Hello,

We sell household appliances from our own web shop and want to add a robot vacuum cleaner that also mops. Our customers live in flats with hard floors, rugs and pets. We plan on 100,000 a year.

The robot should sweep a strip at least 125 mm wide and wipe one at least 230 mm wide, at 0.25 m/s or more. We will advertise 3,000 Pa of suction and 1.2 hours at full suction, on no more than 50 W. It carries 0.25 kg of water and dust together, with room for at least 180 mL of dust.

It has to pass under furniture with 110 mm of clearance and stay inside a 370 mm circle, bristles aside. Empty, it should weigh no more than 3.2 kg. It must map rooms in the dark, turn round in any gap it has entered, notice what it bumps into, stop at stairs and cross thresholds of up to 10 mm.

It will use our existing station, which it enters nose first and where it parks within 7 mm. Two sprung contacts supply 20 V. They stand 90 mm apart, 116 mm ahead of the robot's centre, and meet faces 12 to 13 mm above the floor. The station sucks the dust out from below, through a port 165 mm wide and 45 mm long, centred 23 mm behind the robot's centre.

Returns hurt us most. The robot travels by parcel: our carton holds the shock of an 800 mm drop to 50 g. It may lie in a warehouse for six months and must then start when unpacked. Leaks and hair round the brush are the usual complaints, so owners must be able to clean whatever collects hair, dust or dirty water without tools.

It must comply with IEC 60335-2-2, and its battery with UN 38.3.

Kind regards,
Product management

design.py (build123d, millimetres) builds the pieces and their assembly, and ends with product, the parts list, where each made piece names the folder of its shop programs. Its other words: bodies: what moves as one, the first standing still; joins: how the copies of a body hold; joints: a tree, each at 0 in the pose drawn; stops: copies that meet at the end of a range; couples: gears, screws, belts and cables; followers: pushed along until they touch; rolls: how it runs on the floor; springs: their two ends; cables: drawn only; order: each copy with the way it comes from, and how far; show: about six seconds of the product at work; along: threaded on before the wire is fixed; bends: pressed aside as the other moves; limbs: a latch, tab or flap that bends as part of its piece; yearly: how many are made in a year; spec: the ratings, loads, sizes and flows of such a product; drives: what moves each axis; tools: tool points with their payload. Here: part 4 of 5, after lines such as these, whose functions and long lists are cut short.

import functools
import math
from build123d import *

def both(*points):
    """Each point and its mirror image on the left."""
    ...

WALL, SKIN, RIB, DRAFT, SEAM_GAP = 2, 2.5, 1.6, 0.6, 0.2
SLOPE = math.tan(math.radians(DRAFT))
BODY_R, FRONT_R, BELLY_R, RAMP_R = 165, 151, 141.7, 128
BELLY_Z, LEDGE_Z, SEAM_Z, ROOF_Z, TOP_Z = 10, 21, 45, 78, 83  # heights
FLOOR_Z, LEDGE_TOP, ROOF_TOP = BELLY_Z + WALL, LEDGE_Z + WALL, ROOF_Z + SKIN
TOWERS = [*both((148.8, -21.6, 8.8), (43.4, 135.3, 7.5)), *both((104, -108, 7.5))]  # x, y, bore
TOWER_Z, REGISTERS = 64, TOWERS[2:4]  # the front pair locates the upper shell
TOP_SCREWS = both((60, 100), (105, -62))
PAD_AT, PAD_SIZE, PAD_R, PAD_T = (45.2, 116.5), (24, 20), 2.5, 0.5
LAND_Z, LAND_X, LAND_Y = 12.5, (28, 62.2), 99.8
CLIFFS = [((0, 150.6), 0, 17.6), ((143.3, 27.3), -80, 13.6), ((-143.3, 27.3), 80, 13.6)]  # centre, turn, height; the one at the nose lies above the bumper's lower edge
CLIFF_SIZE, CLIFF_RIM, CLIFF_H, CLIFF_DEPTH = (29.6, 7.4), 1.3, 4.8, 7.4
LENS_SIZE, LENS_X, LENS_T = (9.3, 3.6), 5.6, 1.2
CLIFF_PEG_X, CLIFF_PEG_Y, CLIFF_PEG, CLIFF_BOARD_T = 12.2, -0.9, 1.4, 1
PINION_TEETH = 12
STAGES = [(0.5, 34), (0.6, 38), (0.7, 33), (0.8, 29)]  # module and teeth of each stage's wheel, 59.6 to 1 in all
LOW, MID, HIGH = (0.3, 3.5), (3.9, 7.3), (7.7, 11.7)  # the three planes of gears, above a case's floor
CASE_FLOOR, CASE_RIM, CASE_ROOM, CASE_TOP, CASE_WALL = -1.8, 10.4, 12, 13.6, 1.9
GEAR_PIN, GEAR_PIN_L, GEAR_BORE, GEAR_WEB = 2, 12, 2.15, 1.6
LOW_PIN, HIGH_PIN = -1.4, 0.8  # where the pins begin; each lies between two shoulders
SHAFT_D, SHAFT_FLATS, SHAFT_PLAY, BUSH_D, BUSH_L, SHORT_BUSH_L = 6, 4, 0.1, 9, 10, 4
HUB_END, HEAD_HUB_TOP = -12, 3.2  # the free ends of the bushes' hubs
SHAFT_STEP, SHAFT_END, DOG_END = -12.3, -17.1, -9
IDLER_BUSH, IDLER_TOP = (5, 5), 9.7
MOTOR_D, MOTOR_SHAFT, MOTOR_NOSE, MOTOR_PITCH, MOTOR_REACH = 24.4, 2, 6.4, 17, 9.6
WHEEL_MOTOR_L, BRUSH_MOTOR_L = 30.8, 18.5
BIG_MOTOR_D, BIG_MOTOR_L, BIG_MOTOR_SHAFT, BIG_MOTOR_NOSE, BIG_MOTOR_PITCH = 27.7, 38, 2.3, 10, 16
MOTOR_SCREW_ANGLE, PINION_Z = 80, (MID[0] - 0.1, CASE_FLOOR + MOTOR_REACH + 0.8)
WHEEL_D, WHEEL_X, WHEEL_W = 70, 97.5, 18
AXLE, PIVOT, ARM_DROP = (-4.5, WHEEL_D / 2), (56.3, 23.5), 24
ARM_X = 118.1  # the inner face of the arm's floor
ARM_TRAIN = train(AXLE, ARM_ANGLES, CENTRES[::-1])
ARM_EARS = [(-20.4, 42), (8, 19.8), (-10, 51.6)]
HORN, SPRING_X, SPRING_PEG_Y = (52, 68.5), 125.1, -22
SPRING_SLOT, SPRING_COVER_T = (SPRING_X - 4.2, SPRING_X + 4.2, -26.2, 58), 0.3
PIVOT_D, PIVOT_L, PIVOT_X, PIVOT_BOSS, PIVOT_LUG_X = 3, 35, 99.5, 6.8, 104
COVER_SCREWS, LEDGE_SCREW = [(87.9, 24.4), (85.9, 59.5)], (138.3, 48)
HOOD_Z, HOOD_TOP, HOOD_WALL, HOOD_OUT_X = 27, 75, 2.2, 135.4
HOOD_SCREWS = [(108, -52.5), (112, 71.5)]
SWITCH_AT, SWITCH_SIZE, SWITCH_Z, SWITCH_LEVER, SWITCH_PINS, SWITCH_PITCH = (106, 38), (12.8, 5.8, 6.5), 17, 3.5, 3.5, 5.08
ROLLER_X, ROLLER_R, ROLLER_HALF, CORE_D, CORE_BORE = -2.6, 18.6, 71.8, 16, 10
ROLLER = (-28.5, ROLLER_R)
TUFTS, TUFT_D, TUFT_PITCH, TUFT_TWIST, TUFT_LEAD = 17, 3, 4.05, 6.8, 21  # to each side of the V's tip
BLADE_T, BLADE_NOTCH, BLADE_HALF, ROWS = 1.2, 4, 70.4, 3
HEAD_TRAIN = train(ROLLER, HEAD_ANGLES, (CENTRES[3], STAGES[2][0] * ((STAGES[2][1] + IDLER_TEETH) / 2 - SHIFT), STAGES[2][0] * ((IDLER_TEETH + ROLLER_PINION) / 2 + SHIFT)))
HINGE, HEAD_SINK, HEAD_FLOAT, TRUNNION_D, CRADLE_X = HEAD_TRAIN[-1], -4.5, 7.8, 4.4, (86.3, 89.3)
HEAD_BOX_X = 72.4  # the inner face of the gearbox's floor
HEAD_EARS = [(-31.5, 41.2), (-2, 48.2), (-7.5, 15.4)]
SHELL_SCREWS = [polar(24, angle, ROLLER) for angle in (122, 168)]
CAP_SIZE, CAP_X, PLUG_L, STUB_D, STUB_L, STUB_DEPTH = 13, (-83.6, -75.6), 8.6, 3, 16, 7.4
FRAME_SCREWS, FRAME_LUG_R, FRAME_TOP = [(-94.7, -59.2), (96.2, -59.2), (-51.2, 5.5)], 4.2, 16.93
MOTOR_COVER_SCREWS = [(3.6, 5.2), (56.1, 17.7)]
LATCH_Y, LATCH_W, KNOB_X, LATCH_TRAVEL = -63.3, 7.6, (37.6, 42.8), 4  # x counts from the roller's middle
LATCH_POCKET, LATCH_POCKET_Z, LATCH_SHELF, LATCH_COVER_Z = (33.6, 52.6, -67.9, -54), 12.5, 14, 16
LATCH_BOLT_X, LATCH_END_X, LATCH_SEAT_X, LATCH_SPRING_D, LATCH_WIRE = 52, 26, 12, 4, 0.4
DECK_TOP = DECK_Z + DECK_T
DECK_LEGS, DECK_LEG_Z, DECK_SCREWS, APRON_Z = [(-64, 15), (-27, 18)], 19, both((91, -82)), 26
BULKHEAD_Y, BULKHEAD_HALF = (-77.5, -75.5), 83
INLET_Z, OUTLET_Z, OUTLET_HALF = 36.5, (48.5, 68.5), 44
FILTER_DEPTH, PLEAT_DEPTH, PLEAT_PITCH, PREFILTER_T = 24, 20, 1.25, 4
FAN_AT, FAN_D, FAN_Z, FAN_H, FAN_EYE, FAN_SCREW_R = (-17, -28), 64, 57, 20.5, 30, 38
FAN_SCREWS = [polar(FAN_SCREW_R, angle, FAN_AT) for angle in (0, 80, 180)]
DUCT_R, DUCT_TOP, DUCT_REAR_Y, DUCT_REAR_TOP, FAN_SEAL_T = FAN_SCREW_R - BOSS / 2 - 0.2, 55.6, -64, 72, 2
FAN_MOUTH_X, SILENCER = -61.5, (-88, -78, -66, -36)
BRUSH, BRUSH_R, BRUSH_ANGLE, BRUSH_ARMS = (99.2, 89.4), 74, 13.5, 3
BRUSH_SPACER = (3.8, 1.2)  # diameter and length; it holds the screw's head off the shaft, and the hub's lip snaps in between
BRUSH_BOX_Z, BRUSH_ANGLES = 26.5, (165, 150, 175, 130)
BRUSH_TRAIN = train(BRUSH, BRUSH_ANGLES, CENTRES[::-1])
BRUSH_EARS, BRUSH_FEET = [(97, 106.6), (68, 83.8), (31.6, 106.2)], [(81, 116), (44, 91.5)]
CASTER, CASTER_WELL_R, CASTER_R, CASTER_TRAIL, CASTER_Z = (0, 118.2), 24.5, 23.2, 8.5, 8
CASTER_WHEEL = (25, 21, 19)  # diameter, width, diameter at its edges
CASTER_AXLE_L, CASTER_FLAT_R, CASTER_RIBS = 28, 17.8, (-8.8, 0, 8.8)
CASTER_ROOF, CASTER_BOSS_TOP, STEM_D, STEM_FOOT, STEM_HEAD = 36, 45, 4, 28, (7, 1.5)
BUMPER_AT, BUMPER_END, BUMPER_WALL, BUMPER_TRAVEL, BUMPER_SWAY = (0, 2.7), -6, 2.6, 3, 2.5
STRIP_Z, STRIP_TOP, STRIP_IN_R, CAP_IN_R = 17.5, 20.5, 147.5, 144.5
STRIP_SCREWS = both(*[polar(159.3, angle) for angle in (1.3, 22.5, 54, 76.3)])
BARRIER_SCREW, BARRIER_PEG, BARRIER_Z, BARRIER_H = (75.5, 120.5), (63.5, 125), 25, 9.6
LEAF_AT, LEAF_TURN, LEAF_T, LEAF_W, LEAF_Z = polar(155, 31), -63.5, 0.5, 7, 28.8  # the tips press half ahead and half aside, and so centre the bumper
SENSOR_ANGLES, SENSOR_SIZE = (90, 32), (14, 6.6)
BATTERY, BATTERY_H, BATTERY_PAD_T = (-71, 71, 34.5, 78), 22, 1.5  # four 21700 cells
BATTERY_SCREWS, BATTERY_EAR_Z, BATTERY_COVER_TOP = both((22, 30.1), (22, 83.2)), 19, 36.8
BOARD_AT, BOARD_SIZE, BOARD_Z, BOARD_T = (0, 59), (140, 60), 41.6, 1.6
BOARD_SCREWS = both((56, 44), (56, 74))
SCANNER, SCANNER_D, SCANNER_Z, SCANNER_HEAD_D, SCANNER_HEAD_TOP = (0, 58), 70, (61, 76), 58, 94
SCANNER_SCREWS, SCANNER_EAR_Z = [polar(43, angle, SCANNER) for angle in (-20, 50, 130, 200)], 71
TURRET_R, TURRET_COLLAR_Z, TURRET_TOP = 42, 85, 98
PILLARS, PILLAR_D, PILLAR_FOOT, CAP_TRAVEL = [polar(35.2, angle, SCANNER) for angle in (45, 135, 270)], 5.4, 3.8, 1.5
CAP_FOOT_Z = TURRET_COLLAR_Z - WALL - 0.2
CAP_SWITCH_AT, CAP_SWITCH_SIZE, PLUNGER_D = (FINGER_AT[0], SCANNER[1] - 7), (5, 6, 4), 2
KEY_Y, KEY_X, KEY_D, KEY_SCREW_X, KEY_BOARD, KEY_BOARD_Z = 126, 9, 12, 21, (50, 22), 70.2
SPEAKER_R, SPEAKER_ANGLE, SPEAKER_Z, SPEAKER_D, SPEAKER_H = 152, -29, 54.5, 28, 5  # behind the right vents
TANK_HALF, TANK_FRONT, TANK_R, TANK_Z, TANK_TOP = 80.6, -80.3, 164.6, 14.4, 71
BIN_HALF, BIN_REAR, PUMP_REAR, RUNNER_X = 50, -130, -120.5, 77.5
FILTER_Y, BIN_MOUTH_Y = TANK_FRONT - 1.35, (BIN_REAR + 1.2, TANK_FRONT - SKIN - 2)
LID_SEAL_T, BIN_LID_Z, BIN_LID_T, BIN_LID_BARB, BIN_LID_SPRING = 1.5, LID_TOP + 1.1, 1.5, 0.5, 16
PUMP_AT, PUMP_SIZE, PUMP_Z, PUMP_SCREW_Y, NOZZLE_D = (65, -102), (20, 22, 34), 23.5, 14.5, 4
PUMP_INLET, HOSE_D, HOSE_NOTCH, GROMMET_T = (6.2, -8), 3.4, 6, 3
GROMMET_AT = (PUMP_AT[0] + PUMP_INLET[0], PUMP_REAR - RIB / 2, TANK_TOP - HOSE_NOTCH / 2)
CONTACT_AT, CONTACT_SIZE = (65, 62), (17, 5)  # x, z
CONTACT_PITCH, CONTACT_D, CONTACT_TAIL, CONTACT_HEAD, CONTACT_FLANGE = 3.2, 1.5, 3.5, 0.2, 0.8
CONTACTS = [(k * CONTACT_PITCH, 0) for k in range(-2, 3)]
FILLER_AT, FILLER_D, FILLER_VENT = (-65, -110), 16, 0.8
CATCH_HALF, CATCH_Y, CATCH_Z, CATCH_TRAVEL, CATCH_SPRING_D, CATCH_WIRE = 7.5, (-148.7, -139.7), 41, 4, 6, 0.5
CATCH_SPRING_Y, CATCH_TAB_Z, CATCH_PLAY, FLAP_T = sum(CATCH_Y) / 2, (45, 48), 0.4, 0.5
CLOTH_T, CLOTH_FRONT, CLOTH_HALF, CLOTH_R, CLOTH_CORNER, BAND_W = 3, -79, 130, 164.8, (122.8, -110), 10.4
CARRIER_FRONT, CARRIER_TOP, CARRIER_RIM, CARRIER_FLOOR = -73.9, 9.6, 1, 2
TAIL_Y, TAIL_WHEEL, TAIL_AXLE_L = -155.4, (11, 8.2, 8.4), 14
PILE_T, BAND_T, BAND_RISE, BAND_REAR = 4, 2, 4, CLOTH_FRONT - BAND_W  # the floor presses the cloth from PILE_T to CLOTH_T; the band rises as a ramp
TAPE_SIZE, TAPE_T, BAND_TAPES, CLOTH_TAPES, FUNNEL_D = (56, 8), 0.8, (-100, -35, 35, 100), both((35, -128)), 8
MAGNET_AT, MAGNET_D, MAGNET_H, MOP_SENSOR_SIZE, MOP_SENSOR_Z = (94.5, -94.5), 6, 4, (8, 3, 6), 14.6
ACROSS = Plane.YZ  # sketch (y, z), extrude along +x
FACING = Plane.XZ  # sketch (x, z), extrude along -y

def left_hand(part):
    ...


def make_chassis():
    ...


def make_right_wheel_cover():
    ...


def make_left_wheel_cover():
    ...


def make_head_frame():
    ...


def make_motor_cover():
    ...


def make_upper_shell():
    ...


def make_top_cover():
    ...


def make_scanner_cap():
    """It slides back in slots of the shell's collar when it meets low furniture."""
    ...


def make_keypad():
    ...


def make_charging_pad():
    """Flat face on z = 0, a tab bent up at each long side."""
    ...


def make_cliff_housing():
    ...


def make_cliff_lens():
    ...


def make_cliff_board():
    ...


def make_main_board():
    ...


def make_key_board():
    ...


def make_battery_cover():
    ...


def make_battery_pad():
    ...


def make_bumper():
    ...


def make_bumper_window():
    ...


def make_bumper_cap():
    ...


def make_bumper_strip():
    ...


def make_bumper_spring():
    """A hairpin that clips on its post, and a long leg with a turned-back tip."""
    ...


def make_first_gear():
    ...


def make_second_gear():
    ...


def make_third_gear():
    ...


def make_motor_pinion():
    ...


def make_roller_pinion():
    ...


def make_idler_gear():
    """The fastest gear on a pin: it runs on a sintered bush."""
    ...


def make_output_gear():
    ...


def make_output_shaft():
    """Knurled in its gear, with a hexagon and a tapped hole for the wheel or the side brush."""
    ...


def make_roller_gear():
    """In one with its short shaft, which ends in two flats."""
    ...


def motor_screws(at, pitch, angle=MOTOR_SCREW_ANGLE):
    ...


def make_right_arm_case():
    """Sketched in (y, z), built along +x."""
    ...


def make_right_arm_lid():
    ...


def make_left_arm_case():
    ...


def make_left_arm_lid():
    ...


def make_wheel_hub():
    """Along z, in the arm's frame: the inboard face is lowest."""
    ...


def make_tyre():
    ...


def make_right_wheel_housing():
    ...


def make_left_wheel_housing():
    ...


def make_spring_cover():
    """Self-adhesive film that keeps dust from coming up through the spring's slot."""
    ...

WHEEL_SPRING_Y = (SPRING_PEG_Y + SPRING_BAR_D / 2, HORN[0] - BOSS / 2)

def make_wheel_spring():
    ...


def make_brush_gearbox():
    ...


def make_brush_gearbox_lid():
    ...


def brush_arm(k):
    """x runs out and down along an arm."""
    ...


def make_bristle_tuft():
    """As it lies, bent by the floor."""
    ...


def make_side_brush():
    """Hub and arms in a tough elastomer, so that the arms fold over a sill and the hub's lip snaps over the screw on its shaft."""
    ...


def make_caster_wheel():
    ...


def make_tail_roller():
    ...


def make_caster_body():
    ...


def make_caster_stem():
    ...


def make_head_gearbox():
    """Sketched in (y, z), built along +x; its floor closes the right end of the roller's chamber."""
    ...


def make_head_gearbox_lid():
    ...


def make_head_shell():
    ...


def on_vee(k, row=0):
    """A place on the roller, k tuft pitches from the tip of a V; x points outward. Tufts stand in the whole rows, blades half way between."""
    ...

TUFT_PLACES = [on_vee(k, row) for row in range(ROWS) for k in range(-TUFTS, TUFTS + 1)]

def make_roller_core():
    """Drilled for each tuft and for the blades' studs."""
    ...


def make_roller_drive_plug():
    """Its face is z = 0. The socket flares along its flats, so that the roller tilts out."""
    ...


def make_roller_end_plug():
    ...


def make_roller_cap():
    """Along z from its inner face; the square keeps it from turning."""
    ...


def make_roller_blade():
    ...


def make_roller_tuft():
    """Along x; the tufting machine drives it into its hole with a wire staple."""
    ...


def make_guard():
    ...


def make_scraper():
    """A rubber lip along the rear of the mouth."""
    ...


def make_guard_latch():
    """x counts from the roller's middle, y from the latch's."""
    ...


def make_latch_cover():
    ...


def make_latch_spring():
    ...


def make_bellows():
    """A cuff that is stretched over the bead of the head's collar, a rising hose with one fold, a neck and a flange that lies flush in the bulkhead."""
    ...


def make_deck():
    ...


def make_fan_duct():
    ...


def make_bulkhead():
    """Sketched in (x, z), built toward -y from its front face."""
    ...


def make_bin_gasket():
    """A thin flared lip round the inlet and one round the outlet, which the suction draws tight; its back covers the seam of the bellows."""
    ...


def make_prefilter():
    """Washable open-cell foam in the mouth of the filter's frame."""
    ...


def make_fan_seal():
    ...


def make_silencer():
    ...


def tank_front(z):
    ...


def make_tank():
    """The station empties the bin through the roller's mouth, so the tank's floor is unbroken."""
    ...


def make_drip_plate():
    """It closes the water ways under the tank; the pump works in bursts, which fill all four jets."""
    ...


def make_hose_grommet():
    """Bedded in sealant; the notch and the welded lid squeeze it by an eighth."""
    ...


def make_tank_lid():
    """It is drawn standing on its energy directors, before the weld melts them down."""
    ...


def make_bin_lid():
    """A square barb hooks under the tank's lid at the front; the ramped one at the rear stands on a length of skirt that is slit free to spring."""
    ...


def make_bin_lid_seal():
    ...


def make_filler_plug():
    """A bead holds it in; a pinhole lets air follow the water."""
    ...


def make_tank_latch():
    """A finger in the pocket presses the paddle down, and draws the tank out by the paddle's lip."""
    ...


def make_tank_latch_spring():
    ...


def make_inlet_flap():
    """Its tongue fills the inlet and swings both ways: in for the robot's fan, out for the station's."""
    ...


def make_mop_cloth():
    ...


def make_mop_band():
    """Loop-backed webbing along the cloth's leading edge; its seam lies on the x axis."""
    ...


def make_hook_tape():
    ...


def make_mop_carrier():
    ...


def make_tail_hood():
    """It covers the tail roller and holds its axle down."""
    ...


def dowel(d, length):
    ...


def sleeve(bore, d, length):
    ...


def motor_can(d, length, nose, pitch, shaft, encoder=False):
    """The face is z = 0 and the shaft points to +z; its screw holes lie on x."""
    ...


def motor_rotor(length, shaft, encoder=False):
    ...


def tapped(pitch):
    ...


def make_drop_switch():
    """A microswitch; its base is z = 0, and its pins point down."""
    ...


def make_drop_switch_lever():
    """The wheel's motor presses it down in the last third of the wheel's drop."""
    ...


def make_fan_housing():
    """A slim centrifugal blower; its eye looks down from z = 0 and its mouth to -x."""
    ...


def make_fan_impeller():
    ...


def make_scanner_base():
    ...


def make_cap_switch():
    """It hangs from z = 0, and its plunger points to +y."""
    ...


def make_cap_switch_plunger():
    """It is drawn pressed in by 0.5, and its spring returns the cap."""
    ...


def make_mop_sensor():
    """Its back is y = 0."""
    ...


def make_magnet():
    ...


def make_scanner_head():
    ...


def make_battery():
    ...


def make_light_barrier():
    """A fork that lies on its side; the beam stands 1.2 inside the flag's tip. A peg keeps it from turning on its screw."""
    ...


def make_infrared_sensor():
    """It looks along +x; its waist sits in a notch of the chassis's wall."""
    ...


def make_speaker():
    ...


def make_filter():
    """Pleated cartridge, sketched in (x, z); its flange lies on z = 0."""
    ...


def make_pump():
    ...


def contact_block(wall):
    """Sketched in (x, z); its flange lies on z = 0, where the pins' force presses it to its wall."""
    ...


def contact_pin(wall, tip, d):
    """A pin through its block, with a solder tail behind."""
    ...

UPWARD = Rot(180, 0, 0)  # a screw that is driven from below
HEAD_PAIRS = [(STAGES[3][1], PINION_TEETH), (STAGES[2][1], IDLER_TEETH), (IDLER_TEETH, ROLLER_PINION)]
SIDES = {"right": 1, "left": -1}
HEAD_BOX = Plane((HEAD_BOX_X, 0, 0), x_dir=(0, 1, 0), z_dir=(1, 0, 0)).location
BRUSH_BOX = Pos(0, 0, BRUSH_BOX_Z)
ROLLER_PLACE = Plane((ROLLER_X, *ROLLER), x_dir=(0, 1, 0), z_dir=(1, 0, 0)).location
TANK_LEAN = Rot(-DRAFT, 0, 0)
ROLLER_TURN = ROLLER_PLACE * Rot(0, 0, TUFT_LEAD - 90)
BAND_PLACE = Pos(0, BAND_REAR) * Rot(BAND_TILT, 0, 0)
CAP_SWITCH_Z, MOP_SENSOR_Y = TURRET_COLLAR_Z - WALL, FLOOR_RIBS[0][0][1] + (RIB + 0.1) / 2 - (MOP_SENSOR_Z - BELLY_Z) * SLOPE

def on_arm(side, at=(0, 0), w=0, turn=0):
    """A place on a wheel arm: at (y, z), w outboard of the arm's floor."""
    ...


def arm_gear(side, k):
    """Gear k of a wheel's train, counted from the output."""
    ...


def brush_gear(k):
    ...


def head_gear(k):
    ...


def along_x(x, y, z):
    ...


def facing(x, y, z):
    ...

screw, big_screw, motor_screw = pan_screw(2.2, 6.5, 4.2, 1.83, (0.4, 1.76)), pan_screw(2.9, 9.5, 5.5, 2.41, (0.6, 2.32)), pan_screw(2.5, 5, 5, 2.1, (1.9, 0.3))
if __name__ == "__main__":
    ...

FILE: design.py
    down = lambda places, z: [Pos(x, y, z) * screw for x, y, *_ in places]
    up = lambda places, z: [Pos(x, y, z) * UPWARD * screw for x, y, *_ in places]
    sides = SIDES.values()
    pin, pivot_pin, bush = dowel(GEAR_PIN, GEAR_PIN_L), dowel(PIVOT_D, PIVOT_L), sleeve(SHAFT_D, BUSH_D, BUSH_L)
    pin_w = (None, HIGH_PIN, LOW_PIN, LOW_PIN)
    output, third, second, first, motor_pinion = make_output_gear(), make_third_gear(), make_second_gear(), make_first_gear(), make_motor_pinion()
    wheel_can, wheel_rotor = motor_can(MOTOR_D, WHEEL_MOTOR_L, MOTOR_NOSE, MOTOR_PITCH, MOTOR_SHAFT, True), motor_rotor(WHEEL_MOTOR_L, MOTOR_SHAFT, True)
    hub, tyre, wheel_spring, drop_switch, drop_lever = make_wheel_hub(), make_tyre(), make_wheel_spring(), make_drop_switch(), make_drop_switch_lever()
    cliff_places = [Pos(*at, z) * Rot(0, 0, turn) for at, turn, z in CLIFFS]
    cliff_housing, cliff_lens, cliff_board, charging_pad = make_cliff_housing(), make_cliff_lens(), make_cliff_board(), make_charging_pad()
    blade, bristles, tuft, latch, latch_spring = make_roller_blade(), make_roller_tuft(), make_bristle_tuft(), make_guard_latch(), make_latch_spring()
    leaf, barrier, sensor = make_bumper_spring(), make_light_barrier(), make_infrared_sensor()
    shaft, washer, spring_cover, tape, cap_switch, plunger = make_output_shaft(), sleeve(2.7, 6, 0.5), make_spring_cover(), make_hook_tape(), make_cap_switch(), make_cap_switch_plunger()
    latch_places = [Pos(ROLLER_X, LATCH_Y) * Rot(0, 0, turn) for turn in (0, 180)]
    brush_motor = BRUSH_BOX * Pos(*BRUSH_TRAIN[-1], CASE_TOP) * Rot(0, 0, MOTOR_SCREW_ANGLE) * UPWARD
    roller_motor = HEAD_BOX * Pos(*HINGE, CASE_FLOOR) * Rot(0, 0, MOTOR_SCREW_ANGLE)
    caster_axle = (CASTER[1] - CASTER_TRAIL, CASTER_WHEEL[0] / 2)
    pin_block, pad_block = facing(CONTACT_AT[0], BULKHEAD_Y[0], CONTACT_AT[1]), Pos(CONTACT_AT[0], tank_front(CONTACT_AT[1]), CONTACT_AT[1]) * TANK_LEAN * Rot(-90, 0, 0)
    spring_pin = contact_pin(WALL, BULKHEAD_Y[0] - tank_front(CONTACT_AT[1]) - 2 * CONTACT_FLANGE - CONTACT_HEAD + 0.02, 1)  # drawn pressed in by 1
    contact_pad = contact_pin(SKIN, CONTACT_HEAD, 2.6)
    assembly = Compound(children=[
        Location() * make_chassis(),  # Chassis-1
        Location() * make_upper_shell(),  # Upper shell-1
        Location() * make_top_cover(),  # Top cover-1
        *[Pos(x, y, TOWER_Z) * UPWARD * big_screw for x, y, bore in TOWERS],  # Shell screw
        *up(TOP_SCREWS, ROOF_Z - 5.5),  # Top cover screw
        Location() * make_scanner_cap(),  # Scanner cap-1
        *[Pos(*at, CAP_FOOT_Z - 0.5) * washer for at in PILLARS],  # Cap washer
        *up(PILLARS, CAP_FOOT_Z - 0.5),  # Cap screw
        *[Pos(*at, CAP_SWITCH_Z) * cap_switch for at in both(CAP_SWITCH_AT)],  # Cap switch
        *[Pos(*at, CAP_SWITCH_Z) * plunger for at in both(CAP_SWITCH_AT)],  # Cap switch plunger
        Location() * make_scanner_base(),  # Laser scanner-1
        Location() * make_scanner_head(),  # Laser scanner head-1
        *up(SCANNER_SCREWS, SCANNER_EAR_Z - WALL),  # Scanner screw
        Location() * make_keypad(),  # Keypad-1
        Pos(0, KEY_Y, KEY_BOARD_Z) * make_key_board(),  # Key board-1
        *up(both((KEY_SCREW_X, KEY_Y)), KEY_BOARD_Z),  # Key board screw
        *[Pos(*at, LAND_Z) * charging_pad for at in both(PAD_AT)],  # Charging pad
        *[place * cliff_housing for place in cliff_places],  # Cliff sensor housing
        *[place * Pos(x, 0) * cliff_lens for place in cliff_places for x in (LENS_X, -LENS_X)],  # Cliff sensor window
        *[place * Pos(0, 0, CLIFF_H + CLIFF_BOARD_T) * Rot(0, 180, 0) * cliff_board for place in cliff_places],  # Cliff sensor board
        Location() * make_battery(),  # Battery-1
        Pos(*BOARD_AT, FLOOR_Z + BATTERY_H - 0.5) * make_battery_pad(),  # Battery pad-1
        Location() * make_battery_cover(),  # Battery cover-1
        *down(BATTERY_SCREWS, BATTERY_EAR_Z + WALL),  # Battery cover screw
        Pos(*BOARD_AT, BOARD_Z) * make_main_board(),  # Main board-1
        *down(BOARD_SCREWS, BOARD_Z + BOARD_T),  # Board screw
        Rot(0, 0, SPEAKER_ANGLE) * Pos(SPEAKER_R - (SPEAKER_Z - BELLY_Z) * SLOPE, 0, SPEAKER_Z) * Rot(0, 90 - DRAFT, 0) * make_speaker(),  # Speaker-1
        # bumper
        Location() * make_bumper(),  # Bumper-1
        Location() * make_bumper_cap(),  # Bumper cap-1
        Location() * make_bumper_window(),  # Bumper window-1
        Location() * make_bumper_strip(),  # Bumper strip-1
        *up(STRIP_SCREWS, STRIP_TOP - 1.2),  # Strip screw
        Pos(*LEAF_AT, LEAF_Z) * Rot(0, 0, LEAF_TURN) * leaf,  # Bumper spring-1
        Rot(0, 180, 0) * Pos(*LEAF_AT, -LEAF_Z - LEAF_W) * Rot(0, 0, LEAF_TURN) * leaf,  # Bumper spring-2
        Location() * barrier,  # Right light barrier-1
        Location() * left_hand(barrier),  # Left light barrier-1
        *down(both(BARRIER_SCREW), BARRIER_Z + RIB),  # Barrier screw
        *[Rot(0, 0, angle) * sensor for angle in SENSOR_ANGLES],  # Infrared sensor
        # wheel modules: the first copy is the right one
        Location() * make_right_wheel_cover(),  # Right wheel cover-1
        Location() * make_left_wheel_cover(),  # Left wheel cover-1
        *up(both(*COVER_SCREWS), FLOOR_Z),  # Wheel cover screw
        *up(both(LEDGE_SCREW), LEDGE_Z + 0.4),  # Ledge screw
        Location() * make_right_wheel_housing(),  # Right wheel housing-1
        Location() * make_left_wheel_housing(),  # Left wheel housing-1
        *down(both(*HOOD_SCREWS), HOOD_Z + WALL),  # Housing screw
        *[Pos(*at, SWITCH_Z) * drop_switch for at in both(SWITCH_AT)],  # Drop switch
        *[Pos(*at, SWITCH_Z) * drop_lever for at in both(SWITCH_AT)],  # Drop switch lever
        on_arm(1) * make_right_arm_case(),  # Right arm case-1
        on_arm(-1) * make_left_arm_case(),  # Left arm case-1
        on_arm(1) * make_right_arm_lid(),  # Right arm lid-1
        on_arm(-1) * make_left_arm_lid(),  # Left arm lid-1
        *[on_arm(side, at, CASE_RIM + 1.4) * screw for side in sides for at in (*ARM_EARS, HORN)],  # Arm screw
        *[on_arm(side, PIVOT, PIVOT_X - ARM_X) * pivot_pin for side in sides],  # Pivot pin
        *[Pos(side * SPRING_X, WHEEL_SPRING_Y[0], HORN[1]) * Rot(-90, 0, 0) * wheel_spring for side in sides],  # Wheel spring
        *[Pos(side * SPRING_X, sum(SPRING_SLOT[2:]) / 2, HOOD_TOP) * spring_cover for side in sides],  # Spring cover
        *[on_arm(side, ARM_TRAIN[-1], CASE_FLOOR, side * MOTOR_SCREW_ANGLE) * wheel_can for side in sides],  # Wheel motor
        *[on_arm(side, ARM_TRAIN[-1], CASE_FLOOR) * wheel_rotor for side in sides],  # Wheel motor rotor
        *[on_arm(side, at) * motor_screw for side in sides for at in motor_screws(ARM_TRAIN[-1], MOTOR_PITCH)],  # Wheel motor screw
        *[on_arm(side, AXLE) * hub for side in sides],  # Wheel hub
        *[on_arm(side, AXLE) * tyre for side in sides],  # Tyre
        *[on_arm(side, AXLE, SHAFT_END - 1.4) * UPWARD * motor_screw for side in sides],  # Wheel screw
        # the four-stage train: right wheel, left wheel, side brush
        *[place * output for place in (arm_gear(1, 0), arm_gear(-1, 0), brush_gear(0))],  # Output gear
        *[place * shaft for place in (arm_gear(1, 0), arm_gear(-1, 0), brush_gear(0))],  # Output shaft
        *[place * third for place in (arm_gear(1, 1), arm_gear(-1, 1), brush_gear(1), head_gear(1))],  # Third gear
        *[place * second for place in (arm_gear(1, 2), arm_gear(-1, 2), brush_gear(2))],  # Second gear
        *[place * first for place in (arm_gear(1, 3), arm_gear(-1, 3), brush_gear(3))],  # First gear
        *[place * motor_pinion for place in (arm_gear(1, 4), arm_gear(-1, 4), brush_gear(4) * Pos(0, 0, CASE_TOP + CASE_FLOOR) * UPWARD)],  # Motor pinion
        *[place * Pos(0, 0, -BUSH_L) * bush for place in (arm_gear(1, 0), arm_gear(-1, 0), brush_gear(0))],  # Output bush
        *[place * Pos(0, 0, pin_w[k]) * pin for k in (1, 2, 3) for place in (arm_gear(1, k), arm_gear(-1, k), brush_gear(k))],  # Gear pin
        # side brush
        BRUSH_BOX * make_brush_gearbox(),  # Brush gearbox-1
        BRUSH_BOX * make_brush_gearbox_lid(),  # Brush gearbox lid-1
        *down(BRUSH_EARS, BRUSH_BOX_Z + CASE_RIM + 1.4),  # Brush lid screw
        *down(BRUSH_FEET, BRUSH_BOX_Z),  # Brush gearbox screw
        brush_motor * motor_can(MOTOR_D, BRUSH_MOTOR_L, MOTOR_NOSE, MOTOR_PITCH, MOTOR_SHAFT),  # Brush motor-1
        brush_motor * motor_rotor(BRUSH_MOTOR_L, MOTOR_SHAFT),  # Brush motor rotor-1
        *[BRUSH_BOX * Pos(*at, CASE_ROOM) * UPWARD * motor_screw for at in motor_screws(BRUSH_TRAIN[-1], MOTOR_PITCH)],  # Brush motor screw
        Pos(*BRUSH) * make_side_brush(),  # Side brush-1
        *[Pos(*BRUSH) * brush_arm(k) * tuft for k in range(BRUSH_ARMS)],  # Bristle tuft
        Pos(*BRUSH, BRUSH_BOX_Z + SHAFT_END - BRUSH_SPACER[1]) * sleeve(2.7, *BRUSH_SPACER),  # Side brush spacer-1
        Pos(*BRUSH, BRUSH_BOX_Z + SHAFT_END - BRUSH_SPACER[1]) * UPWARD * motor_screw,  # Side brush screw-1
        # caster
        Pos(*CASTER) * make_caster_body(),  # Caster body-1
        Pos(*CASTER) * make_caster_stem(),  # Caster stem-1
        along_x(-CASTER_AXLE_L / 2, *caster_axle) * dowel(GEAR_PIN, CASTER_AXLE_L),  # Caster axle-1
        along_x(0, *caster_axle) * make_caster_wheel(),  # Caster wheel-1
        # roller head
        Location() * make_head_frame(),  # Head frame-1
        *up(FRAME_SCREWS, FLOOR_Z),  # Frame screw
        Location() * make_motor_cover(),  # Motor cover-1
        *up(MOTOR_COVER_SCREWS, FLOOR_Z),  # Motor cover screw
        Location() * make_head_shell(),  # Head shell-1
        HEAD_BOX * make_head_gearbox(),  # Head gearbox-1
        HEAD_BOX * make_head_gearbox_lid(),  # Head gearbox lid-1
        *[HEAD_BOX * Pos(*at) * screw for at in SHELL_SCREWS],  # Head screw
        *[HEAD_BOX * Pos(*at, CASE_RIM + 1.4) * screw for at in HEAD_EARS],  # Head lid screw
        roller_motor * motor_can(BIG_MOTOR_D, BIG_MOTOR_L, BIG_MOTOR_NOSE, BIG_MOTOR_PITCH, BIG_MOTOR_SHAFT),  # Roller motor-1
        roller_motor * motor_rotor(BIG_MOTOR_L, BIG_MOTOR_SHAFT),  # Roller motor rotor-1
        *[HEAD_BOX * Pos(*at) * motor_screw for at in motor_screws(HINGE, BIG_MOTOR_PITCH)],  # Roller motor screw
        head_gear(0) * make_roller_gear(),  # Roller gear-1
        head_gear(2) * make_idler_gear(),  # Idler gear-1
        head_gear(2) * Pos(0, 0, MID[0]) * sleeve(GEAR_PIN + 0.04, *IDLER_BUSH),  # Idler bush-1
        head_gear(3) * make_roller_pinion(),  # Roller pinion-1
        *[head_gear(k) * Pos(0, 0, pin_w[1]) * pin for k in (1, 2)],  # Head gear pin
        head_gear(0) * Pos(0, 0, HEAD_HUB_TOP - SHORT_BUSH_L) * sleeve(SHAFT_D, BUSH_D, SHORT_BUSH_L),  # Roller gear bush-1
        ROLLER_TURN * make_roller_core(),  # Roller core-1
        ROLLER_PLACE * Pos(0, 0, ROLLER_HALF) * Rot(0, 0, 90) * make_roller_drive_plug(),  # Roller drive plug-1
        ROLLER_PLACE * UPWARD * Pos(0, 0, ROLLER_HALF) * make_roller_end_plug(),  # Roller end plug-1
        ROLLER_PLACE * UPWARD * Pos(0, 0, ROLLER_HALF - STUB_DEPTH) * dowel(STUB_D, STUB_L),  # Roller stub-1
        *[ROLLER_TURN * place * bristles for place in TUFT_PLACES],  # Roller tuft
        *[ROLLER_TURN * on_vee(0, row + 0.5) * blade for row in range(ROWS)],  # Roller blade
        Pos(CAP_X[1], *ROLLER) * Rot(0, -90, 0) * make_roller_cap(),  # Roller cap-1
        Pos(CAP_X[1], *ROLLER) * Rot(0, -90, 0) * sleeve(STUB_D + 0.04, 2 * STUB_D, 6),  # Roller cap bush-1
        Location() * make_guard(),  # Guard-1
        Location() * make_scraper(),  # Scraper-1
        Location() * make_latch_cover(),  # Latch cover-1
        *[place * latch for place in latch_places],  # Guard latch
        *[place * along_x(LATCH_SEAT_X, 0, LATCH_SHELF - 0.15) * latch_spring for place in latch_places],  # Guard latch spring
        # air way
        Location() * make_bellows(),  # Bellows-1
        facing(0, BULKHEAD_Y[1], 0) * make_bulkhead(),  # Bulkhead-1
        facing(0, BULKHEAD_Y[0], 0) * make_bin_gasket(),  # Bin gasket-1
        pin_block * contact_block(WALL),  # Spring contact block-1
        *[pin_block * Pos(*at) * spring_pin for at in CONTACTS],  # Spring contact
        Location() * make_deck(),  # Deck-1
        *down(DECK_LEGS, DECK_LEG_Z + WALL),  # Deck leg screw
        *down(DECK_SCREWS, DECK_TOP),  # Deck screw
        Location() * make_fan_duct(),  # Fan duct-1
        Pos(*FAN_AT, DUCT_TOP) * make_fan_seal(),  # Fan seal-1
        Pos(*FAN_AT, FAN_Z) * make_fan_housing(),  # Suction fan-1
        Pos(*FAN_AT, FAN_Z) * make_fan_impeller(),  # Suction fan impeller-1
        *down(FAN_SCREWS, FAN_Z + WALL),  # Fan screw
        Pos(SILENCER[0], sum(SILENCER[2:]) / 2, (DECK_TOP + ROOF_Z - 1) / 2) * ACROSS.location * make_silencer(),  # Silencer-1
        # bin and tank
        Location() * make_tank(),  # Bin and tank-1
        Location() * make_tank_lid(),  # Tank lid-1
        Location() * make_bin_lid(),  # Bin lid-1
        Pos(0, 0, BIN_LID_Z - LID_SEAL_T) * make_bin_lid_seal(),  # Bin lid seal-1

        facing(*GROMMET_AT) * Pos(0, 0, -GROMMET_T / 2) * make_hose_grommet(),  # Hose grommet-1
        Pos(*FILLER_AT) * make_filler_plug(),  # Filler plug-1
        Location() * make_tank_latch(),  # Tank latch-1
        Pos(0, CATCH_SPRING_Y, CATCH_Z - CATCH_TRAVEL) * make_tank_latch_spring(),  # Tank latch spring-1
        facing(0, FILTER_Y, 0) * make_filter(),  # Filter-1
        Pos(ROLLER_X, tank_front(INLET_Z) - SKIN, INLET_Z) * TANK_LEAN * FACING.location * make_inlet_flap(),  # Inlet flap-1
        facing(0, FILTER_Y - PLEAT_DEPTH, 0) * make_prefilter(),  # Prefilter-1
        Location() * make_drip_plate(),  # Drip plate-1
        Pos(*PUMP_AT) * make_pump(),  # Water pump-1
        *down([(PUMP_AT[0], PUMP_AT[1] + side * PUMP_SCREW_Y) for side in sides], PUMP_Z + RIB),  # Pump screw
        pad_block * contact_block(SKIN),  # Contact pad block-1
        *[pad_block * Pos(*at) * contact_pad for at in CONTACTS],  # Contact pad
        # mop
        Location() * make_mop_carrier(),  # Mop carrier-1
        Location() * make_mop_cloth(),  # Mop cloth-1
        BAND_PLACE * make_mop_band(),  # Mop band-1
        *[place * tape for place in (*[BAND_PLACE * Pos(x, TAPE_SIZE[1] / 2 + 2, BAND_T) for x in BAND_TAPES], *[Pos(*at, CLOTH_T) for at in CLOTH_TAPES])],  # Hook tape
        Pos(*MAGNET_AT, CLOTH_T + CARRIER_FLOOR) * make_magnet(),  # Mop magnet-1
        Pos(MAGNET_AT[0], MOP_SENSOR_Y, MOP_SENSOR_Z) * Rot(DRAFT, 0, 0) * make_mop_sensor(),  # Mop sensor-1
        along_x(0, TAIL_Y, TAIL_WHEEL[0] / 2) * make_tail_roller(),  # Tail roller-1
        along_x(-TAIL_AXLE_L / 2, TAIL_Y, TAIL_WHEEL[0] / 2) * dowel(GEAR_PIN, TAIL_AXLE_L),  # Tail axle-1
        Location() * make_tail_hood(),  # Tail hood-1
    ])


# ================================================================ product
GREY, MID_GREY, DARK_GREY, BLACK, WHITE = "#b9b9b9 plastic", "#9a9a9a plastic", "#4a4a4a plastic", "#1e1e1e plastic", "#f6f6f6 plastic"
NATURAL, SMOKE = "#f0ede2 plastic", "#8f9498 plastic"
POM, NYLON = "acetal (POM)", "PA6-GF30"
FAN_UNIT = "brushless motor with centrifugal fan, 14.4 V 25 W, 18000 rpm, 3000 Pa, with driver and speed output"
SCANNER_UNIT = "360 degree laser scanner 5 V 2 W, with belt motor and index encoder"
SWITCH_UNIT, PIN_UNIT, PAD_UNIT = "lever microswitch 12.8 x 5.8, 30 V 0.1 A", "five-pin spring contact block 1 A", "five-pad contact block 1 A"
PLUNGER_UNIT = "plunger switch 5 x 6 x 4, 2.5 travel, 1 N, 5 V 0.01 A"
X, Y, Z, LEFT, REAR, BELOW = [1, 0, 0], [0, 1, 0], [0, 0, 1], [-1, 0, 0], [0, -1, 0], [0, 0, -1]


def made(material, finish, *names, **more):
    return {name: {"folder": name.lower().replace(" ", "_"), "material": material, "finish": finish, **more} for name in names}


def bought(what, *names, **more):
    return {name: {"bought": what, **more} for name in names}


def motor_unit(name, what, grams, pitch):
    return {name: {"bought": what, "material": "steel", "finish": "zinc steel", "grams": grams, "threads": tapped(pitch)},
            f"{name} rotor": {"bought": what, "material": "steel", "finish": "steel"}}


def copies(name, *numbers):
    """One number: so many copies; two: from the first to the last."""
    first, last = numbers if len(numbers) > 1 else (1, numbers[0])
    return [f"{name}-{k}" for k in range(first, last + 1)]


def put(names, way=None, travel=20, **more):
    names = [names] if isinstance(names, str) else names
    return {"put": names, **({"from": way, "travel": travel} if way else {}), **more}


def group(name, steps, way, travel, **more):
    return [{"group": name, "steps": steps}, put(f"@{name}", way, travel, **more)]


def hinge(name, on, at, axis, **more):
    return {"name": name, "type": "hinge", "on": on, "moves": name, "at": list(at), "axis": axis, **more}


def slide(name, on, at, axis, span, **more):
    return {"name": name, "type": "slide", "on": on, "moves": name, "at": list(at), "axis": axis, "range": span, **more}


pieces = {
    **made("ABS", GREY, "Chassis", "Right wheel cover", "Left wheel cover", "Head frame", "Motor cover", "Guard", "Latch cover"),
    **made("PC-ABS", GREY, "Bumper", "Bumper strip", "Upper shell"),
    **made("PC-ABS", WHITE, "Top cover", "Scanner cap"),
    **made("PC-ABS", BLACK, "Bumper cap"),
    **made("ABS", WHITE, "Mop carrier", "Tail hood"),
    **made("ABS", BLACK, "Right wheel housing", "Left wheel housing", "Head shell", "Roller core", "Roller drive plug",
           "Roller end plug", "Roller cap", "Deck", "Fan duct", "Bulkhead"),
    **made("ABS V0", BLACK, "Battery cover"),
    **made("ABS", "#5c5f5c plastic", "Cliff sensor housing"),
    **made("PC", SMOKE, "Bin and tank", "Tank lid", "Bin lid", "Drip plate"),
    **made("PET", BLACK, "Spring cover"),
    **made("PC", MID_GREY, "Cliff sensor window"),
    **made("PC", "#15151a plastic", "Bumper window"),
    **made(NYLON, BLACK, "Right arm case", "Left arm case", "Right arm lid", "Left arm lid", "Head gearbox", "Head gearbox lid", "Brush gearbox", "Brush gearbox lid", "Wheel hub"),
    **made(POM, NATURAL, "Motor pinion", "Second gear", "Output gear", "Roller gear", "Idler gear"),
    **made("PA6", NATURAL, "First gear", "Third gear", "Roller pinion"),
    **made(POM, "#f0684a plastic", "Guard latch", "Tank latch"),
    **made(POM, BLACK, "Caster body", "Tail roller"),
    **made("PA6", BLACK, "Caster wheel"),
    **made("TPU", DARK_GREY, "Side brush"),
    **made("TPE", "#262626 rubber", "Tyre"),
    **made("rubber NR", "#1c1c1c rubber", "Roller blade"),
    **made("rubber EPDM", "#b0b0b0 rubber", "Scraper"),
    **made("rubber EPDM", "black rubber", "Inlet flap", "Bin gasket", "Hose grommet"),
    **made("silicone", "#303030 rubber", "Bellows"),
    **made("silicone", "#d8d8d8 rubber", "Keypad", "Filler plug"),
    **made("foam", "#303030 foam", "Fan seal", "Prefilter", "Bin lid seal", "Silencer", "Battery pad"),
    **made("fabric", "#adadad fabric", "Mop cloth"),
    **made("fabric", "#474c59 fabric", "Mop band"),
    **made("brass C260", "nickel", "Charging pad"),
    **made("stainless spring steel 301", "stainless steel", "Bumper spring", flexible=True),
    **made("spring steel", "steel", "Wheel spring"),
    **made("stainless steel 304", "stainless steel", "Guard latch spring", "Tank latch spring"),
    **made("cold-heading steel C10C", "zinc steel", "Caster stem", "Output shaft"),
    **made("FR4", "green", "Main board", "Key board", "Cliff sensor board"),
    **bought("TAPPING 2.9x9.5", "Shell screw"),
    **bought("TAPPING 2.2x6.5", "Top cover screw", "Cap screw", "Scanner screw", "Key board screw", "Battery cover screw", "Board screw", "Strip screw", "Barrier screw", "Wheel cover screw",
             "Ledge screw", "Housing screw", "Arm screw", "Brush lid screw", "Brush gearbox screw", "Frame screw", "Motor cover screw", "Head screw",
             "Head lid screw", "Deck leg screw", "Deck screw", "Fan screw", "Pump screw"),
    **bought("ISO7045 M2.5x5", "Wheel motor screw", "Brush motor screw", "Roller motor screw", "Wheel screw", "Side brush screw"),  # with a patch of thread lock
    **bought("spacer sleeve 2.7 x 3.8 x 1.2", "Side brush spacer", material="steel", finish="zinc steel"),
    **bought("ISO7089 M2.5", "Cap washer"),
    **bought(f"gear pin {GEAR_PIN} x {GEAR_PIN_L}, hardened and ground, knurled over 2.5 at its seated end", "Gear pin", "Head gear pin", material="stainless steel 420", finish="stainless steel"),  # drawn without its knurl
    **bought(f"hinge pin {PIVOT_D} x {PIVOT_L}, knurled at its inboard end", "Pivot pin", material="stainless steel 304", finish="stainless steel"),  # knurls are not drawn
    **bought(f"ISO2338 {GEAR_PIN}x{CASTER_AXLE_L}", "Caster axle"),
    **bought(f"ISO2338 {GEAR_PIN}x{TAIL_AXLE_L}", "Tail axle"),
    **bought(f"ISO2338 {STUB_D}x{STUB_L}", "Roller stub"),
    **bought("oiled sintered bush 6 x 9 x 10", "Output bush", material="sintered bronze", finish="bronze"),
    **bought("oiled sintered bush 6 x 9 x 4", "Roller gear bush", material="sintered bronze", finish="bronze"),
    **bought("oiled sintered bush 2 x 5 x 5", "Idler bush", material="sintered bronze", finish="bronze"),
    **bought("oiled sintered bush 3 x 6 x 6", "Roller cap bush", material="sintered bronze", finish="bronze"),
    **motor_unit("Wheel motor", "DC motor 370, 14.4 V 7 W, 6000 rpm, with knurled shaft, Hall encoder and suppression capacitors", 56, MOTOR_PITCH),
    **motor_unit("Brush motor", "DC motor 320, 14.4 V 2 W, 7800 rpm, with knurled shaft and suppression capacitors", 28, MOTOR_PITCH),
    **motor_unit("Roller motor", "DC motor 385, 14.4 V 12 W, 9500 rpm, with knurled shaft and suppression capacitors", 72, BIG_MOTOR_PITCH),
    **bought(FAN_UNIT, "Suction fan", material="PA6-GF30", finish=BLACK, grams=110),
    **bought(FAN_UNIT, "Suction fan impeller", material="PA6-GF30", finish=NATURAL, grams=25),
    **bought(SCANNER_UNIT, "Laser scanner", material="ABS", finish=BLACK, grams=115),
    **bought(SCANNER_UNIT, "Laser scanner head", material="ABS", finish=BLACK, grams=55),
    **bought("lithium-ion battery 14.4 V 5 Ah, four 21700 cells, with protection and thermistor", "Battery", material="PVC", finish="#2f6fc0 plastic", grams=305),
    **bought("metering water pump 5 V 1 W, with check valve, dry-run output and presence link", "Water pump", material="ABS", finish=WHITE, grams=28),
    **bought(SWITCH_UNIT, "Drop switch", material="PA6", finish=BLACK, grams=1),
    **bought(SWITCH_UNIT, "Drop switch lever", material="stainless spring steel 301", finish="stainless steel"),
    **bought(PLUNGER_UNIT, "Cap switch", "Cap switch plunger", material="PA6", finish=BLACK),
    **bought("Hall switch 3.3 V, with lead", "Mop sensor", material="PA6", finish=BLACK),
    **bought(f"neodymium magnet {MAGNET_D} x {MAGNET_H}", "Mop magnet", material="steel", finish="nickel"),
    **bought("self-adhesive hook tape 56 x 8", "Hook tape", material="PA6", finish=WHITE),
    **bought("slotted light barrier 3.3 V, with lead", "Right light barrier", "Left light barrier", material="PC", finish=BLACK, grams=1.5),
    **bought("infrared distance sensor and dock receiver 3.3 V", "Infrared sensor", material="PC", finish=BLACK, grams=3),
    **bought("speaker 28 mm, 8 ohm 1 W", "Speaker", material="steel", finish="blackened steel", grams=7),
    **bought(PIN_UNIT, "Spring contact block", material="PA6", finish=BLACK),
    **bought(PIN_UNIT, "Spring contact", material="brass C260", finish="brass"),
    **bought(PAD_UNIT, "Contact pad block", material="PA6", finish=BLACK),
    **bought(PAD_UNIT, "Contact pad", material="brass C260", finish="brass"),
    **bought("pleated filter cartridge 88 x 20 x 25", "Filter", material="paper", finish=WHITE, grams=12),
    **bought("tuft of nylon bristles 3 x 13.5, with its wire staple", "Roller tuft", material="PA6", finish="#3c3c3c plastic", grams=0.07),
    **bought("bundle of nylon bristles, 60 long", "Bristle tuft", material="PA6", finish="#8c8c8c plastic", grams=0.3),
}

GEARS = ("Output gear", "Third gear", "Second gear", "First gear", "Motor pinion")
GEAR_BODIES = (None, "third gear", "second gear", "first gear", "rotor")
bodies, joints, couples, stops, springs = {"frame": ["Chassis-1"]}, [], [], [], []
joins, followers = [], []


def add_train(prefix, n, output, on, centres, axis, rotor):
    """Bodies, joints and meshes of the four-stage train that drives the joint named output."""
    names = [output, *[f"{prefix} {body}" for body in GEAR_BODIES[1:]]]
    for k in range(1, 5):
        bodies[names[k]] = [f"{GEARS[k]}-{n}", *([rotor] if k == 4 else [])]
        joints.append(hinge(names[k], on, centres[k], axis))
        couples.append({"follows": names[k], "drive": names[k - 1], "ratio": -STAGES[4 - k][1] / PINION_TEETH, "between": [f"{GEARS[k]}-{n}", f"{GEARS[k - 1]}-{n}"]})
    joins.extend([[f"Motor pinion-{n}", rotor, "press"], [f"Output shaft-{n}", f"Output gear-{n}", "press"]])


def train_steps(n, way):
    """Teeth and pins of every train get 1 g of PTFE grease for plastics before the lid goes on."""
    return [put(f"Output bush-{n}", way, 30), put([f"Gear pin-{n + 3 * k}" for k in range(3)], way), *[put(f"{GEARS[k]}-{n}", way, 35) for k in (2, 3, 1)],
            *group(f"output {n}", [put(f"Output shaft-{n}"), put(f"Output gear-{n}", way)], way, 35)]


wheel_modules = []
for n, (side, sign) in enumerate(SIDES.items(), 1):
    arm, wheel, case, lid, cover = f"{side} arm", f"{side} wheel", f"{side.title()} arm case-1", f"{side.title()} arm lid-1", f"{side.title()} wheel cover-1"
    out, inward = [sign, 0, 0], [-sign, 0, 0]
    arm_screws, face_screws, pins = copies("Arm screw", 4 * n - 3, 4 * n), copies("Wheel motor screw", 2 * n - 1, 2 * n), [f"Gear pin-{n + 3 * k}" for k in range(3)]
    bodies[arm] = [case, lid, *arm_screws, *face_screws, *pins, f"Wheel motor-{n}", f"Output bush-{n}"]
    bodies[wheel] = [f"Wheel hub-{n}", f"Tyre-{n}", f"Wheel screw-{n}", f"Output gear-{n}", f"Output shaft-{n}"]
    joints += [hinge(arm, "frame", (sign * ARM_X, *PIVOT), X, range=[0, ARM_DROP], lifted=True), hinge(wheel, arm, (sign * (WHEEL_X + WHEEL_W / 2), *AXLE), LEFT)]
    bodies[f"{side} drop switch"] = [f"Drop switch lever-{n}"]
    joints.append(hinge(f"{side} drop switch", "frame", (sign * SWITCH_AT[0] - SWITCH_PITCH, SWITCH_AT[1], SWITCH_Z + SWITCH_SIZE[2]), Y, range=[0, 17]))
    followers.append({"joint": f"{side} drop switch", "between": [f"Drop switch lever-{n}", f"Wheel motor-{n}"], "toward": -1})
    add_train(side, n, wheel, arm, [(sign * (ARM_X + MID[0]), *at) for at in ARM_TRAIN], LEFT, f"Wheel motor rotor-{n}")
    joins += [*[[part, case, "press"] for part in (*pins, f"Output bush-{n}")], [f"Tyre-{n}", f"Wheel hub-{n}", "overmould"], [f"Pivot pin-{n}", cover, "press"],
              [f"Drop switch-{n}", cover, "glue"], [f"Spring cover-{n}", f"{side.title()} wheel housing-1", "glue"]]
    stops += [{"joint": arm, "at": 0, "between": [case, f"{side.title()} wheel housing-1"]}, {"joint": arm, "at": ARM_DROP, "between": [case, cover]}]
    springs.append({"copy": f"Wheel spring-{n}", "from": ["frame", [sign * SPRING_X, WHEEL_SPRING_Y[0], HORN[1]]], "to": [arm, [sign * SPRING_X, WHEEL_SPRING_Y[1], HORN[1]]]})
    wheel_modules += group(f"{side} wheel module", [
        put(case), put([f"Wheel motor-{n}", f"Wheel motor rotor-{n}"], inward), put(face_screws, out), put(f"Motor pinion-{n}", out), *train_steps(n, out),
        put(lid, out), put(arm_screws, out),
        *group(f"{side} tyred wheel", [put(f"Wheel hub-{n}"), put(f"Tyre-{n}", out)], inward, 45), put(f"Wheel screw-{n}", inward),
        *group(f"{side} cover", [put(cover), put([f"Drop switch-{n}", f"Drop switch lever-{n}"], Z)], BELOW, 60), put(f"Pivot pin-{n}", inward, 45)], BELOW, 80)

bodies["side brush"] = ["Side brush-1", *copies("Bristle tuft", 3), "Side brush spacer-1", "Side brush screw-1", "Output gear-3", "Output shaft-3"]
joints.append(hinge("side brush", "frame", (*BRUSH, BRUSH_BOX_Z - BUSH_L / 2), Z))
add_train("brush", 3, "side brush", "frame", [(*at, BRUSH_BOX_Z + MID[0]) for at in BRUSH_TRAIN], Z, "Brush motor rotor-1")

ROLLER_PARTS = ["Roller core-1", "Roller drive plug-1", "Roller end plug-1", "Roller stub-1", *copies("Roller tuft", len(TUFT_PLACES)), *copies("Roller blade", ROWS)]
bodies |= {
    "head": ["Head shell-1", "Head gearbox-1", "Head gearbox lid-1", *copies("Head screw", 2), *copies("Head lid screw", 3), "Roller motor-1", *copies("Roller motor screw", 2),
             *copies("Head gear pin", 2), "Roller gear bush-1", "Roller cap-1", "Roller cap bush-1", "Guard-1", "Scraper-1", "Latch cover-1", *copies("Guard latch spring", 2)],
    "roller": [*ROLLER_PARTS, "Roller gear-1"], "roller third gear": ["Third gear-4"], "roller idler": ["Idler gear-1", "Idler bush-1"], "roller rotor": ["Roller motor rotor-1", "Roller pinion-1"],
    "right guard latch": ["Guard latch-1"], "left guard latch": ["Guard latch-2"],
    "caster": ["Caster body-1", "Caster stem-1", "Caster axle-1"], "caster wheel": ["Caster wheel-1"], "tail roller": ["Tail roller-1"],
    "bumper": ["Bumper-1", "Bumper cap-1", "Bumper window-1", "Bumper strip-1", *copies("Strip screw", 8)],
    "tank": ["Bin and tank-1", "Tank lid-1", "Bin lid-1", "Bin lid seal-1", "Hose grommet-1", "Filler plug-1", "Tank latch spring-1", "Filter-1", "Prefilter-1", "Inlet flap-1", "Drip plate-1", "Water pump-1", *copies("Pump screw", 2), "Contact pad block-1", *copies("Contact pad", len(CONTACTS))],
    "mop cloth": ["Mop cloth-1", "Mop band-1"], "tank latch": ["Tank latch-1"], "fan": ["Suction fan impeller-1"], "scanner": ["Laser scanner head-1"],
    "scanner cap": ["Scanner cap-1", *copies("Cap washer", 3), *copies("Cap screw", 3)], **{f"{side} cap switch": [f"Cap switch plunger-{n}"] for n, side in enumerate(SIDES, 1)}}
joints += [
    hinge("head", "frame", (0, *HINGE), LEFT, range=[HEAD_SINK, HEAD_FLOAT], holds_by="load", lifted=True),  # it rides on the floor, on its bristles and scraper, and can sink 3 into a hollow
    hinge("roller", "head", (ROLLER_X, *ROLLER), LEFT),  # it sweeps rearward, over the scraper into the throat
    *[hinge(name, "head", (HEAD_BOX_X + MID[0], *at), LEFT) for name, at in zip(("roller third gear", "roller idler", "roller rotor"), HEAD_TRAIN[1:])],
    *[slide(f"{side} guard latch", "head", (ROLLER_X + sign * KNOB_X[0], LATCH_Y, LATCH_SHELF + 1), [-sign, 0, 0], [0, LATCH_TRAVEL]) for side, sign in SIDES.items()],
    hinge("caster", "frame", (*CASTER, CASTER_ROOF + 4), Z),
    hinge("caster wheel", "caster", (0, CASTER[1] - CASTER_TRAIL, CASTER_WHEEL[0] / 2), LEFT),
    hinge("tail roller", "frame", (0, TAIL_Y, TAIL_WHEEL[0] / 2), LEFT),
    slide("bumper", "frame", (0, BODY_R, SEAM_Z), REAR, [0, BUMPER_TRAVEL]),  # it also skews, and gives 2.5 to either side up the ramps of its stops
    slide("scanner cap", "frame", (*SCANNER, TURRET_COLLAR_Z), REAR, [0, CAP_TRAVEL]),
    *[slide(f"{side} cap switch", "frame", (sign * CAP_SWITCH_AT[0], CAP_SWITCH_AT[1], CAP_SWITCH_Z - CAP_SWITCH_SIZE[2] / 2), REAR, [0, CAP_TRAVEL]) for side, sign in SIDES.items()],
    slide("tank", "frame", (0, BIN_REAR, TANK_Z), REAR, [0, 90], comes_out=True, after={"tank latch": CATCH_TRAVEL}),
    slide("tank latch", "tank", (0, CATCH_SPRING_Y, CATCH_TAB_Z[0]), BELOW, [0, CATCH_TRAVEL]),
    slide("mop cloth", "frame", (0, CLOTH_TAPES[0][1], CLOTH_T), BELOW, [0, 20], loose=True),  # its loop back sticks to the six hook tapes, and peels off to be washed
    hinge("fan", "frame", (*FAN_AT, FAN_Z + FAN_H - 2), Z),
    hinge("scanner", "frame", (*SCANNER, SCANNER_Z[1] - 4), Z)]
followers += [{"joint": f"{side} cap switch", "between": [f"Cap switch plunger-{n}", "Scanner cap-1"], "toward": -1} for n, side in enumerate(SIDES, 1)]
couples += [{"follows": follows, "drive": drive, "ratio": -teeth[0] / teeth[1], "between": between} for follows, drive, teeth, between in zip(
    ("roller third gear", "roller idler", "roller rotor"), ("roller", "roller third gear", "roller idler"), HEAD_PAIRS,
    (["Third gear-4", "Roller gear-1"], ["Idler gear-1", "Third gear-4"], ["Roller pinion-1", "Idler gear-1"]))]
stops += [{"joint": "head", "at": HEAD_SINK, "between": ["Head shell-1", "Head frame-1"]}, {"joint": "head", "at": HEAD_FLOAT, "between": ["Head shell-1", "Deck-1"]},
          {"joint": "bumper", "at": 0, "between": ["Bumper strip-1", "Chassis-1"]}, {"joint": "bumper", "at": BUMPER_TRAVEL, "between": ["Bumper-1", "Chassis-1"]},
          {"joint": "tank", "at": 0, "between": ["Bin and tank-1", "Bin gasket-1"]},  # the lips let it go 0.5 further, to two ribs
          *[{"joint": "scanner cap", "at": at, "between": ["Scanner cap-1", "Upper shell-1"]} for at in (0, CAP_TRAVEL)],
          {"joint": "tank latch", "at": 0, "between": ["Tank latch-1", "Tank lid-1"]}, {"joint": "tank latch", "at": CATCH_TRAVEL, "between": ["Tank latch-1", "Bin and tank-1"]},
          *[{"joint": f"{side} guard latch", "at": at, "between": [f"Guard latch-{n}", "Guard-1"]} for n, side in enumerate(SIDES, 1) for at in (0, LATCH_TRAVEL)]]
springs += [*[{"copy": f"Guard latch spring-{n}", "from": ["head", [ROLLER_X + sign * LATCH_SEAT_X, LATCH_Y, LATCH_SHELF - 0.15]], "to": [f"{side} guard latch", [ROLLER_X + sign * LATCH_END_X, LATCH_Y, LATCH_SHELF - 0.15]]}
              for n, (side, sign) in enumerate(SIDES.items(), 1)],
            {"copy": "Tank latch spring-1", "from": ["tank", [0, CATCH_SPRING_Y, CATCH_Z - CATCH_TRAVEL]], "to": ["tank latch", [0, CATCH_SPRING_Y, TANK_TOP - WALL]]}]
joins += [  # the welds are ultrasonic; only the tank's energy directors, which must seal, are drawn
    *[[part, "Brush gearbox-1", "press"] for part in ("Gear pin-3", "Gear pin-6", "Gear pin-9", "Output bush-3")],
    *[[tuft, "Side brush-1", "overmould"] for tuft in copies("Bristle tuft", 3)],
    ["Side brush-1", "Side brush screw-1", "snap"],  # a hand pulls it off
    *[[part, "Head gearbox-1", "press"] for part in (*copies("Head gear pin", 2), "Roller gear bush-1")],
    ["Roller pinion-1", "Roller motor rotor-1", "press"], ["Roller drive plug-1", "Roller core-1", "weld"], ["Roller end plug-1", "Roller core-1", "weld"],
    ["Roller stub-1", "Roller end plug-1", "press"], ["Roller cap bush-1", "Roller cap-1", "press"], ["Idler bush-1", "Idler gear-1", "press"],
    *[[tuft, "Roller core-1", "press"] for tuft in copies("Roller tuft", len(TUFT_PLACES))],
    *[[blade, "Roller core-1", "glue"] for blade in copies("Roller blade", ROWS)],  # the glue keeps hair from under the foot, between the studs
    ["Guard-1", "Head shell-1", "snap"],  # two hooks at the front; the rear hangs on the two sliding latches
    ["Scraper-1", "Guard-1", "glue"], ["Latch cover-1", "Guard-1", "weld"],
    ["Bellows-1", "Bulkhead-1", "press"],  # its cuff grips behind the bead of the head's collar and goes with it
    ["Caster stem-1", "Caster body-1", "press"], ["Caster axle-1", "Caster body-1", "snap"], ["Tail hood-1", "Mop carrier-1", "weld"],
    *[[part, "Chassis-1", "glue"] for part in (*copies("Charging pad", 2), "Speaker-1", "Mop sensor-1", *copies("Cliff sensor housing", 3))],
    *[[f"Cliff sensor window-{k + 1}", f"Cliff sensor housing-{k // 2 + 1}", "glue"] for k in range(6)],
    *[[f"Cliff sensor board-{k}", f"Cliff sensor housing-{k}", "glue"] for k in (1, 2, 3)],
    *[[spring, "Chassis-1", "clamp"] for spring in copies("Bumper spring", 2)],
    ["Bumper cap-1", "Bumper-1", "weld"], ["Bumper window-1", "Bumper-1", "glue"],
    ["Battery pad-1", "Battery cover-1", "glue"], ["Keypad-1", "Upper shell-1", "press"], *[[switch, "Upper shell-1", "glue"] for switch in copies("Cap switch", 2)],
    ["Fan duct-1", "Deck-1", "weld"], ["Fan seal-1", "Fan duct-1", "glue"], ["Silencer-1", "Deck-1", "glue"],
    *[[part, "Bulkhead-1", "glue"] for part in ("Deck-1", "Fan duct-1", "Bin gasket-1", "Spring contact block-1")],
    *[[f"{name}-{k}", f"{name} block-1", "press"] for name in ("Spring contact", "Contact pad") for k in range(1, len(CONTACTS) + 1)],
    ["Tank lid-1", "Bin and tank-1", "weld"], ["Bin lid-1", "Tank lid-1", "snap"], ["Bin lid seal-1", "Bin lid-1", "glue"], ["Filler plug-1", "Tank lid-1", "press"],
    ["Filter-1", "Bin and tank-1", "press"], ["Prefilter-1", "Filter-1", "press"], ["Drip plate-1", "Bin and tank-1", "glue"], ["Hose grommet-1", "Bin and tank-1", "glue"],
    ["Inlet flap-1", "Bin and tank-1", "glue"],  # along its upper edge
    ["Contact pad block-1", "Bin and tank-1", "glue"], ["Mop band-1", "Mop cloth-1", "sew"],
    ["Mop carrier-1", "Chassis-1", "snap"],  # it slides on the bay's ledges into two detents, and a hand pulls it out to the rear
    *[[part, "Mop carrier-1", "glue"] for part in ("Mop magnet-1", *copies("Hook tape", 6))]]

order = [
    put("Chassis-1"), put(copies("Charging pad", 2), BELOW),
    *[step for k in (1, 2, 3) for step in group(f"cliff sensor {k}", [put(f"Cliff sensor housing-{k}"), put(copies("Cliff sensor window", 2 * k - 1, 2 * k), Z), put(f"Cliff sensor board-{k}", Z)], BELOW, 20)],
    *group("caster", [put("Caster wheel-1"), put("Caster axle-1", X, 30), put("Caster body-1", Z, 40)], BELOW, 45), put("Caster stem-1", Z, 30),
    put(["Right light barrier-1", "Left light barrier-1"], Z, 60), put(copies("Barrier screw", 2), Z, 60), put(copies("Bumper spring", 2), Z, 30), put(copies("Infrared sensor", 2), Z),
    put(["Speaker-1", "Mop sensor-1"], Z, 35),
    *group("brush drive", [
        put("Brush gearbox-1"), *train_steps(3, Z),
        *group("brush motor on its lid", [put("Brush gearbox lid-1"), put(["Brush motor-1", "Brush motor rotor-1"], Z), put(copies("Brush motor screw", 2), BELOW), put("Motor pinion-3", BELOW)], Z, 20),
        put(copies("Brush lid screw", 3), Z)], Z, 70), put(copies("Brush gearbox screw", 2), Z, 50),
    put("Head frame-1", BELOW), put(copies("Frame screw", 3), BELOW), put("Motor cover-1", BELOW), put(copies("Motor cover screw", 2), BELOW),
    {"group": "roller", "steps": [put("Roller core-1"), put("Roller drive plug-1", X), put("Roller end plug-1", LEFT), put("Roller stub-1", LEFT),
                                  *[put(f"Roller tuft-{k}", list((ROLLER_TURN * place).x_axis.direction), 15) for k, place in enumerate(TUFT_PLACES, 1)],
                                  *[put(f"Roller blade-{row + 1}", list((ROLLER_TURN * on_vee(TUFTS / 2, row + 0.5)).x_axis.direction), 30) for row in range(ROWS)],
                                  *group("roller cap", [put("Roller cap-1"), put("Roller cap bush-1", X)], LEFT, 20)]},
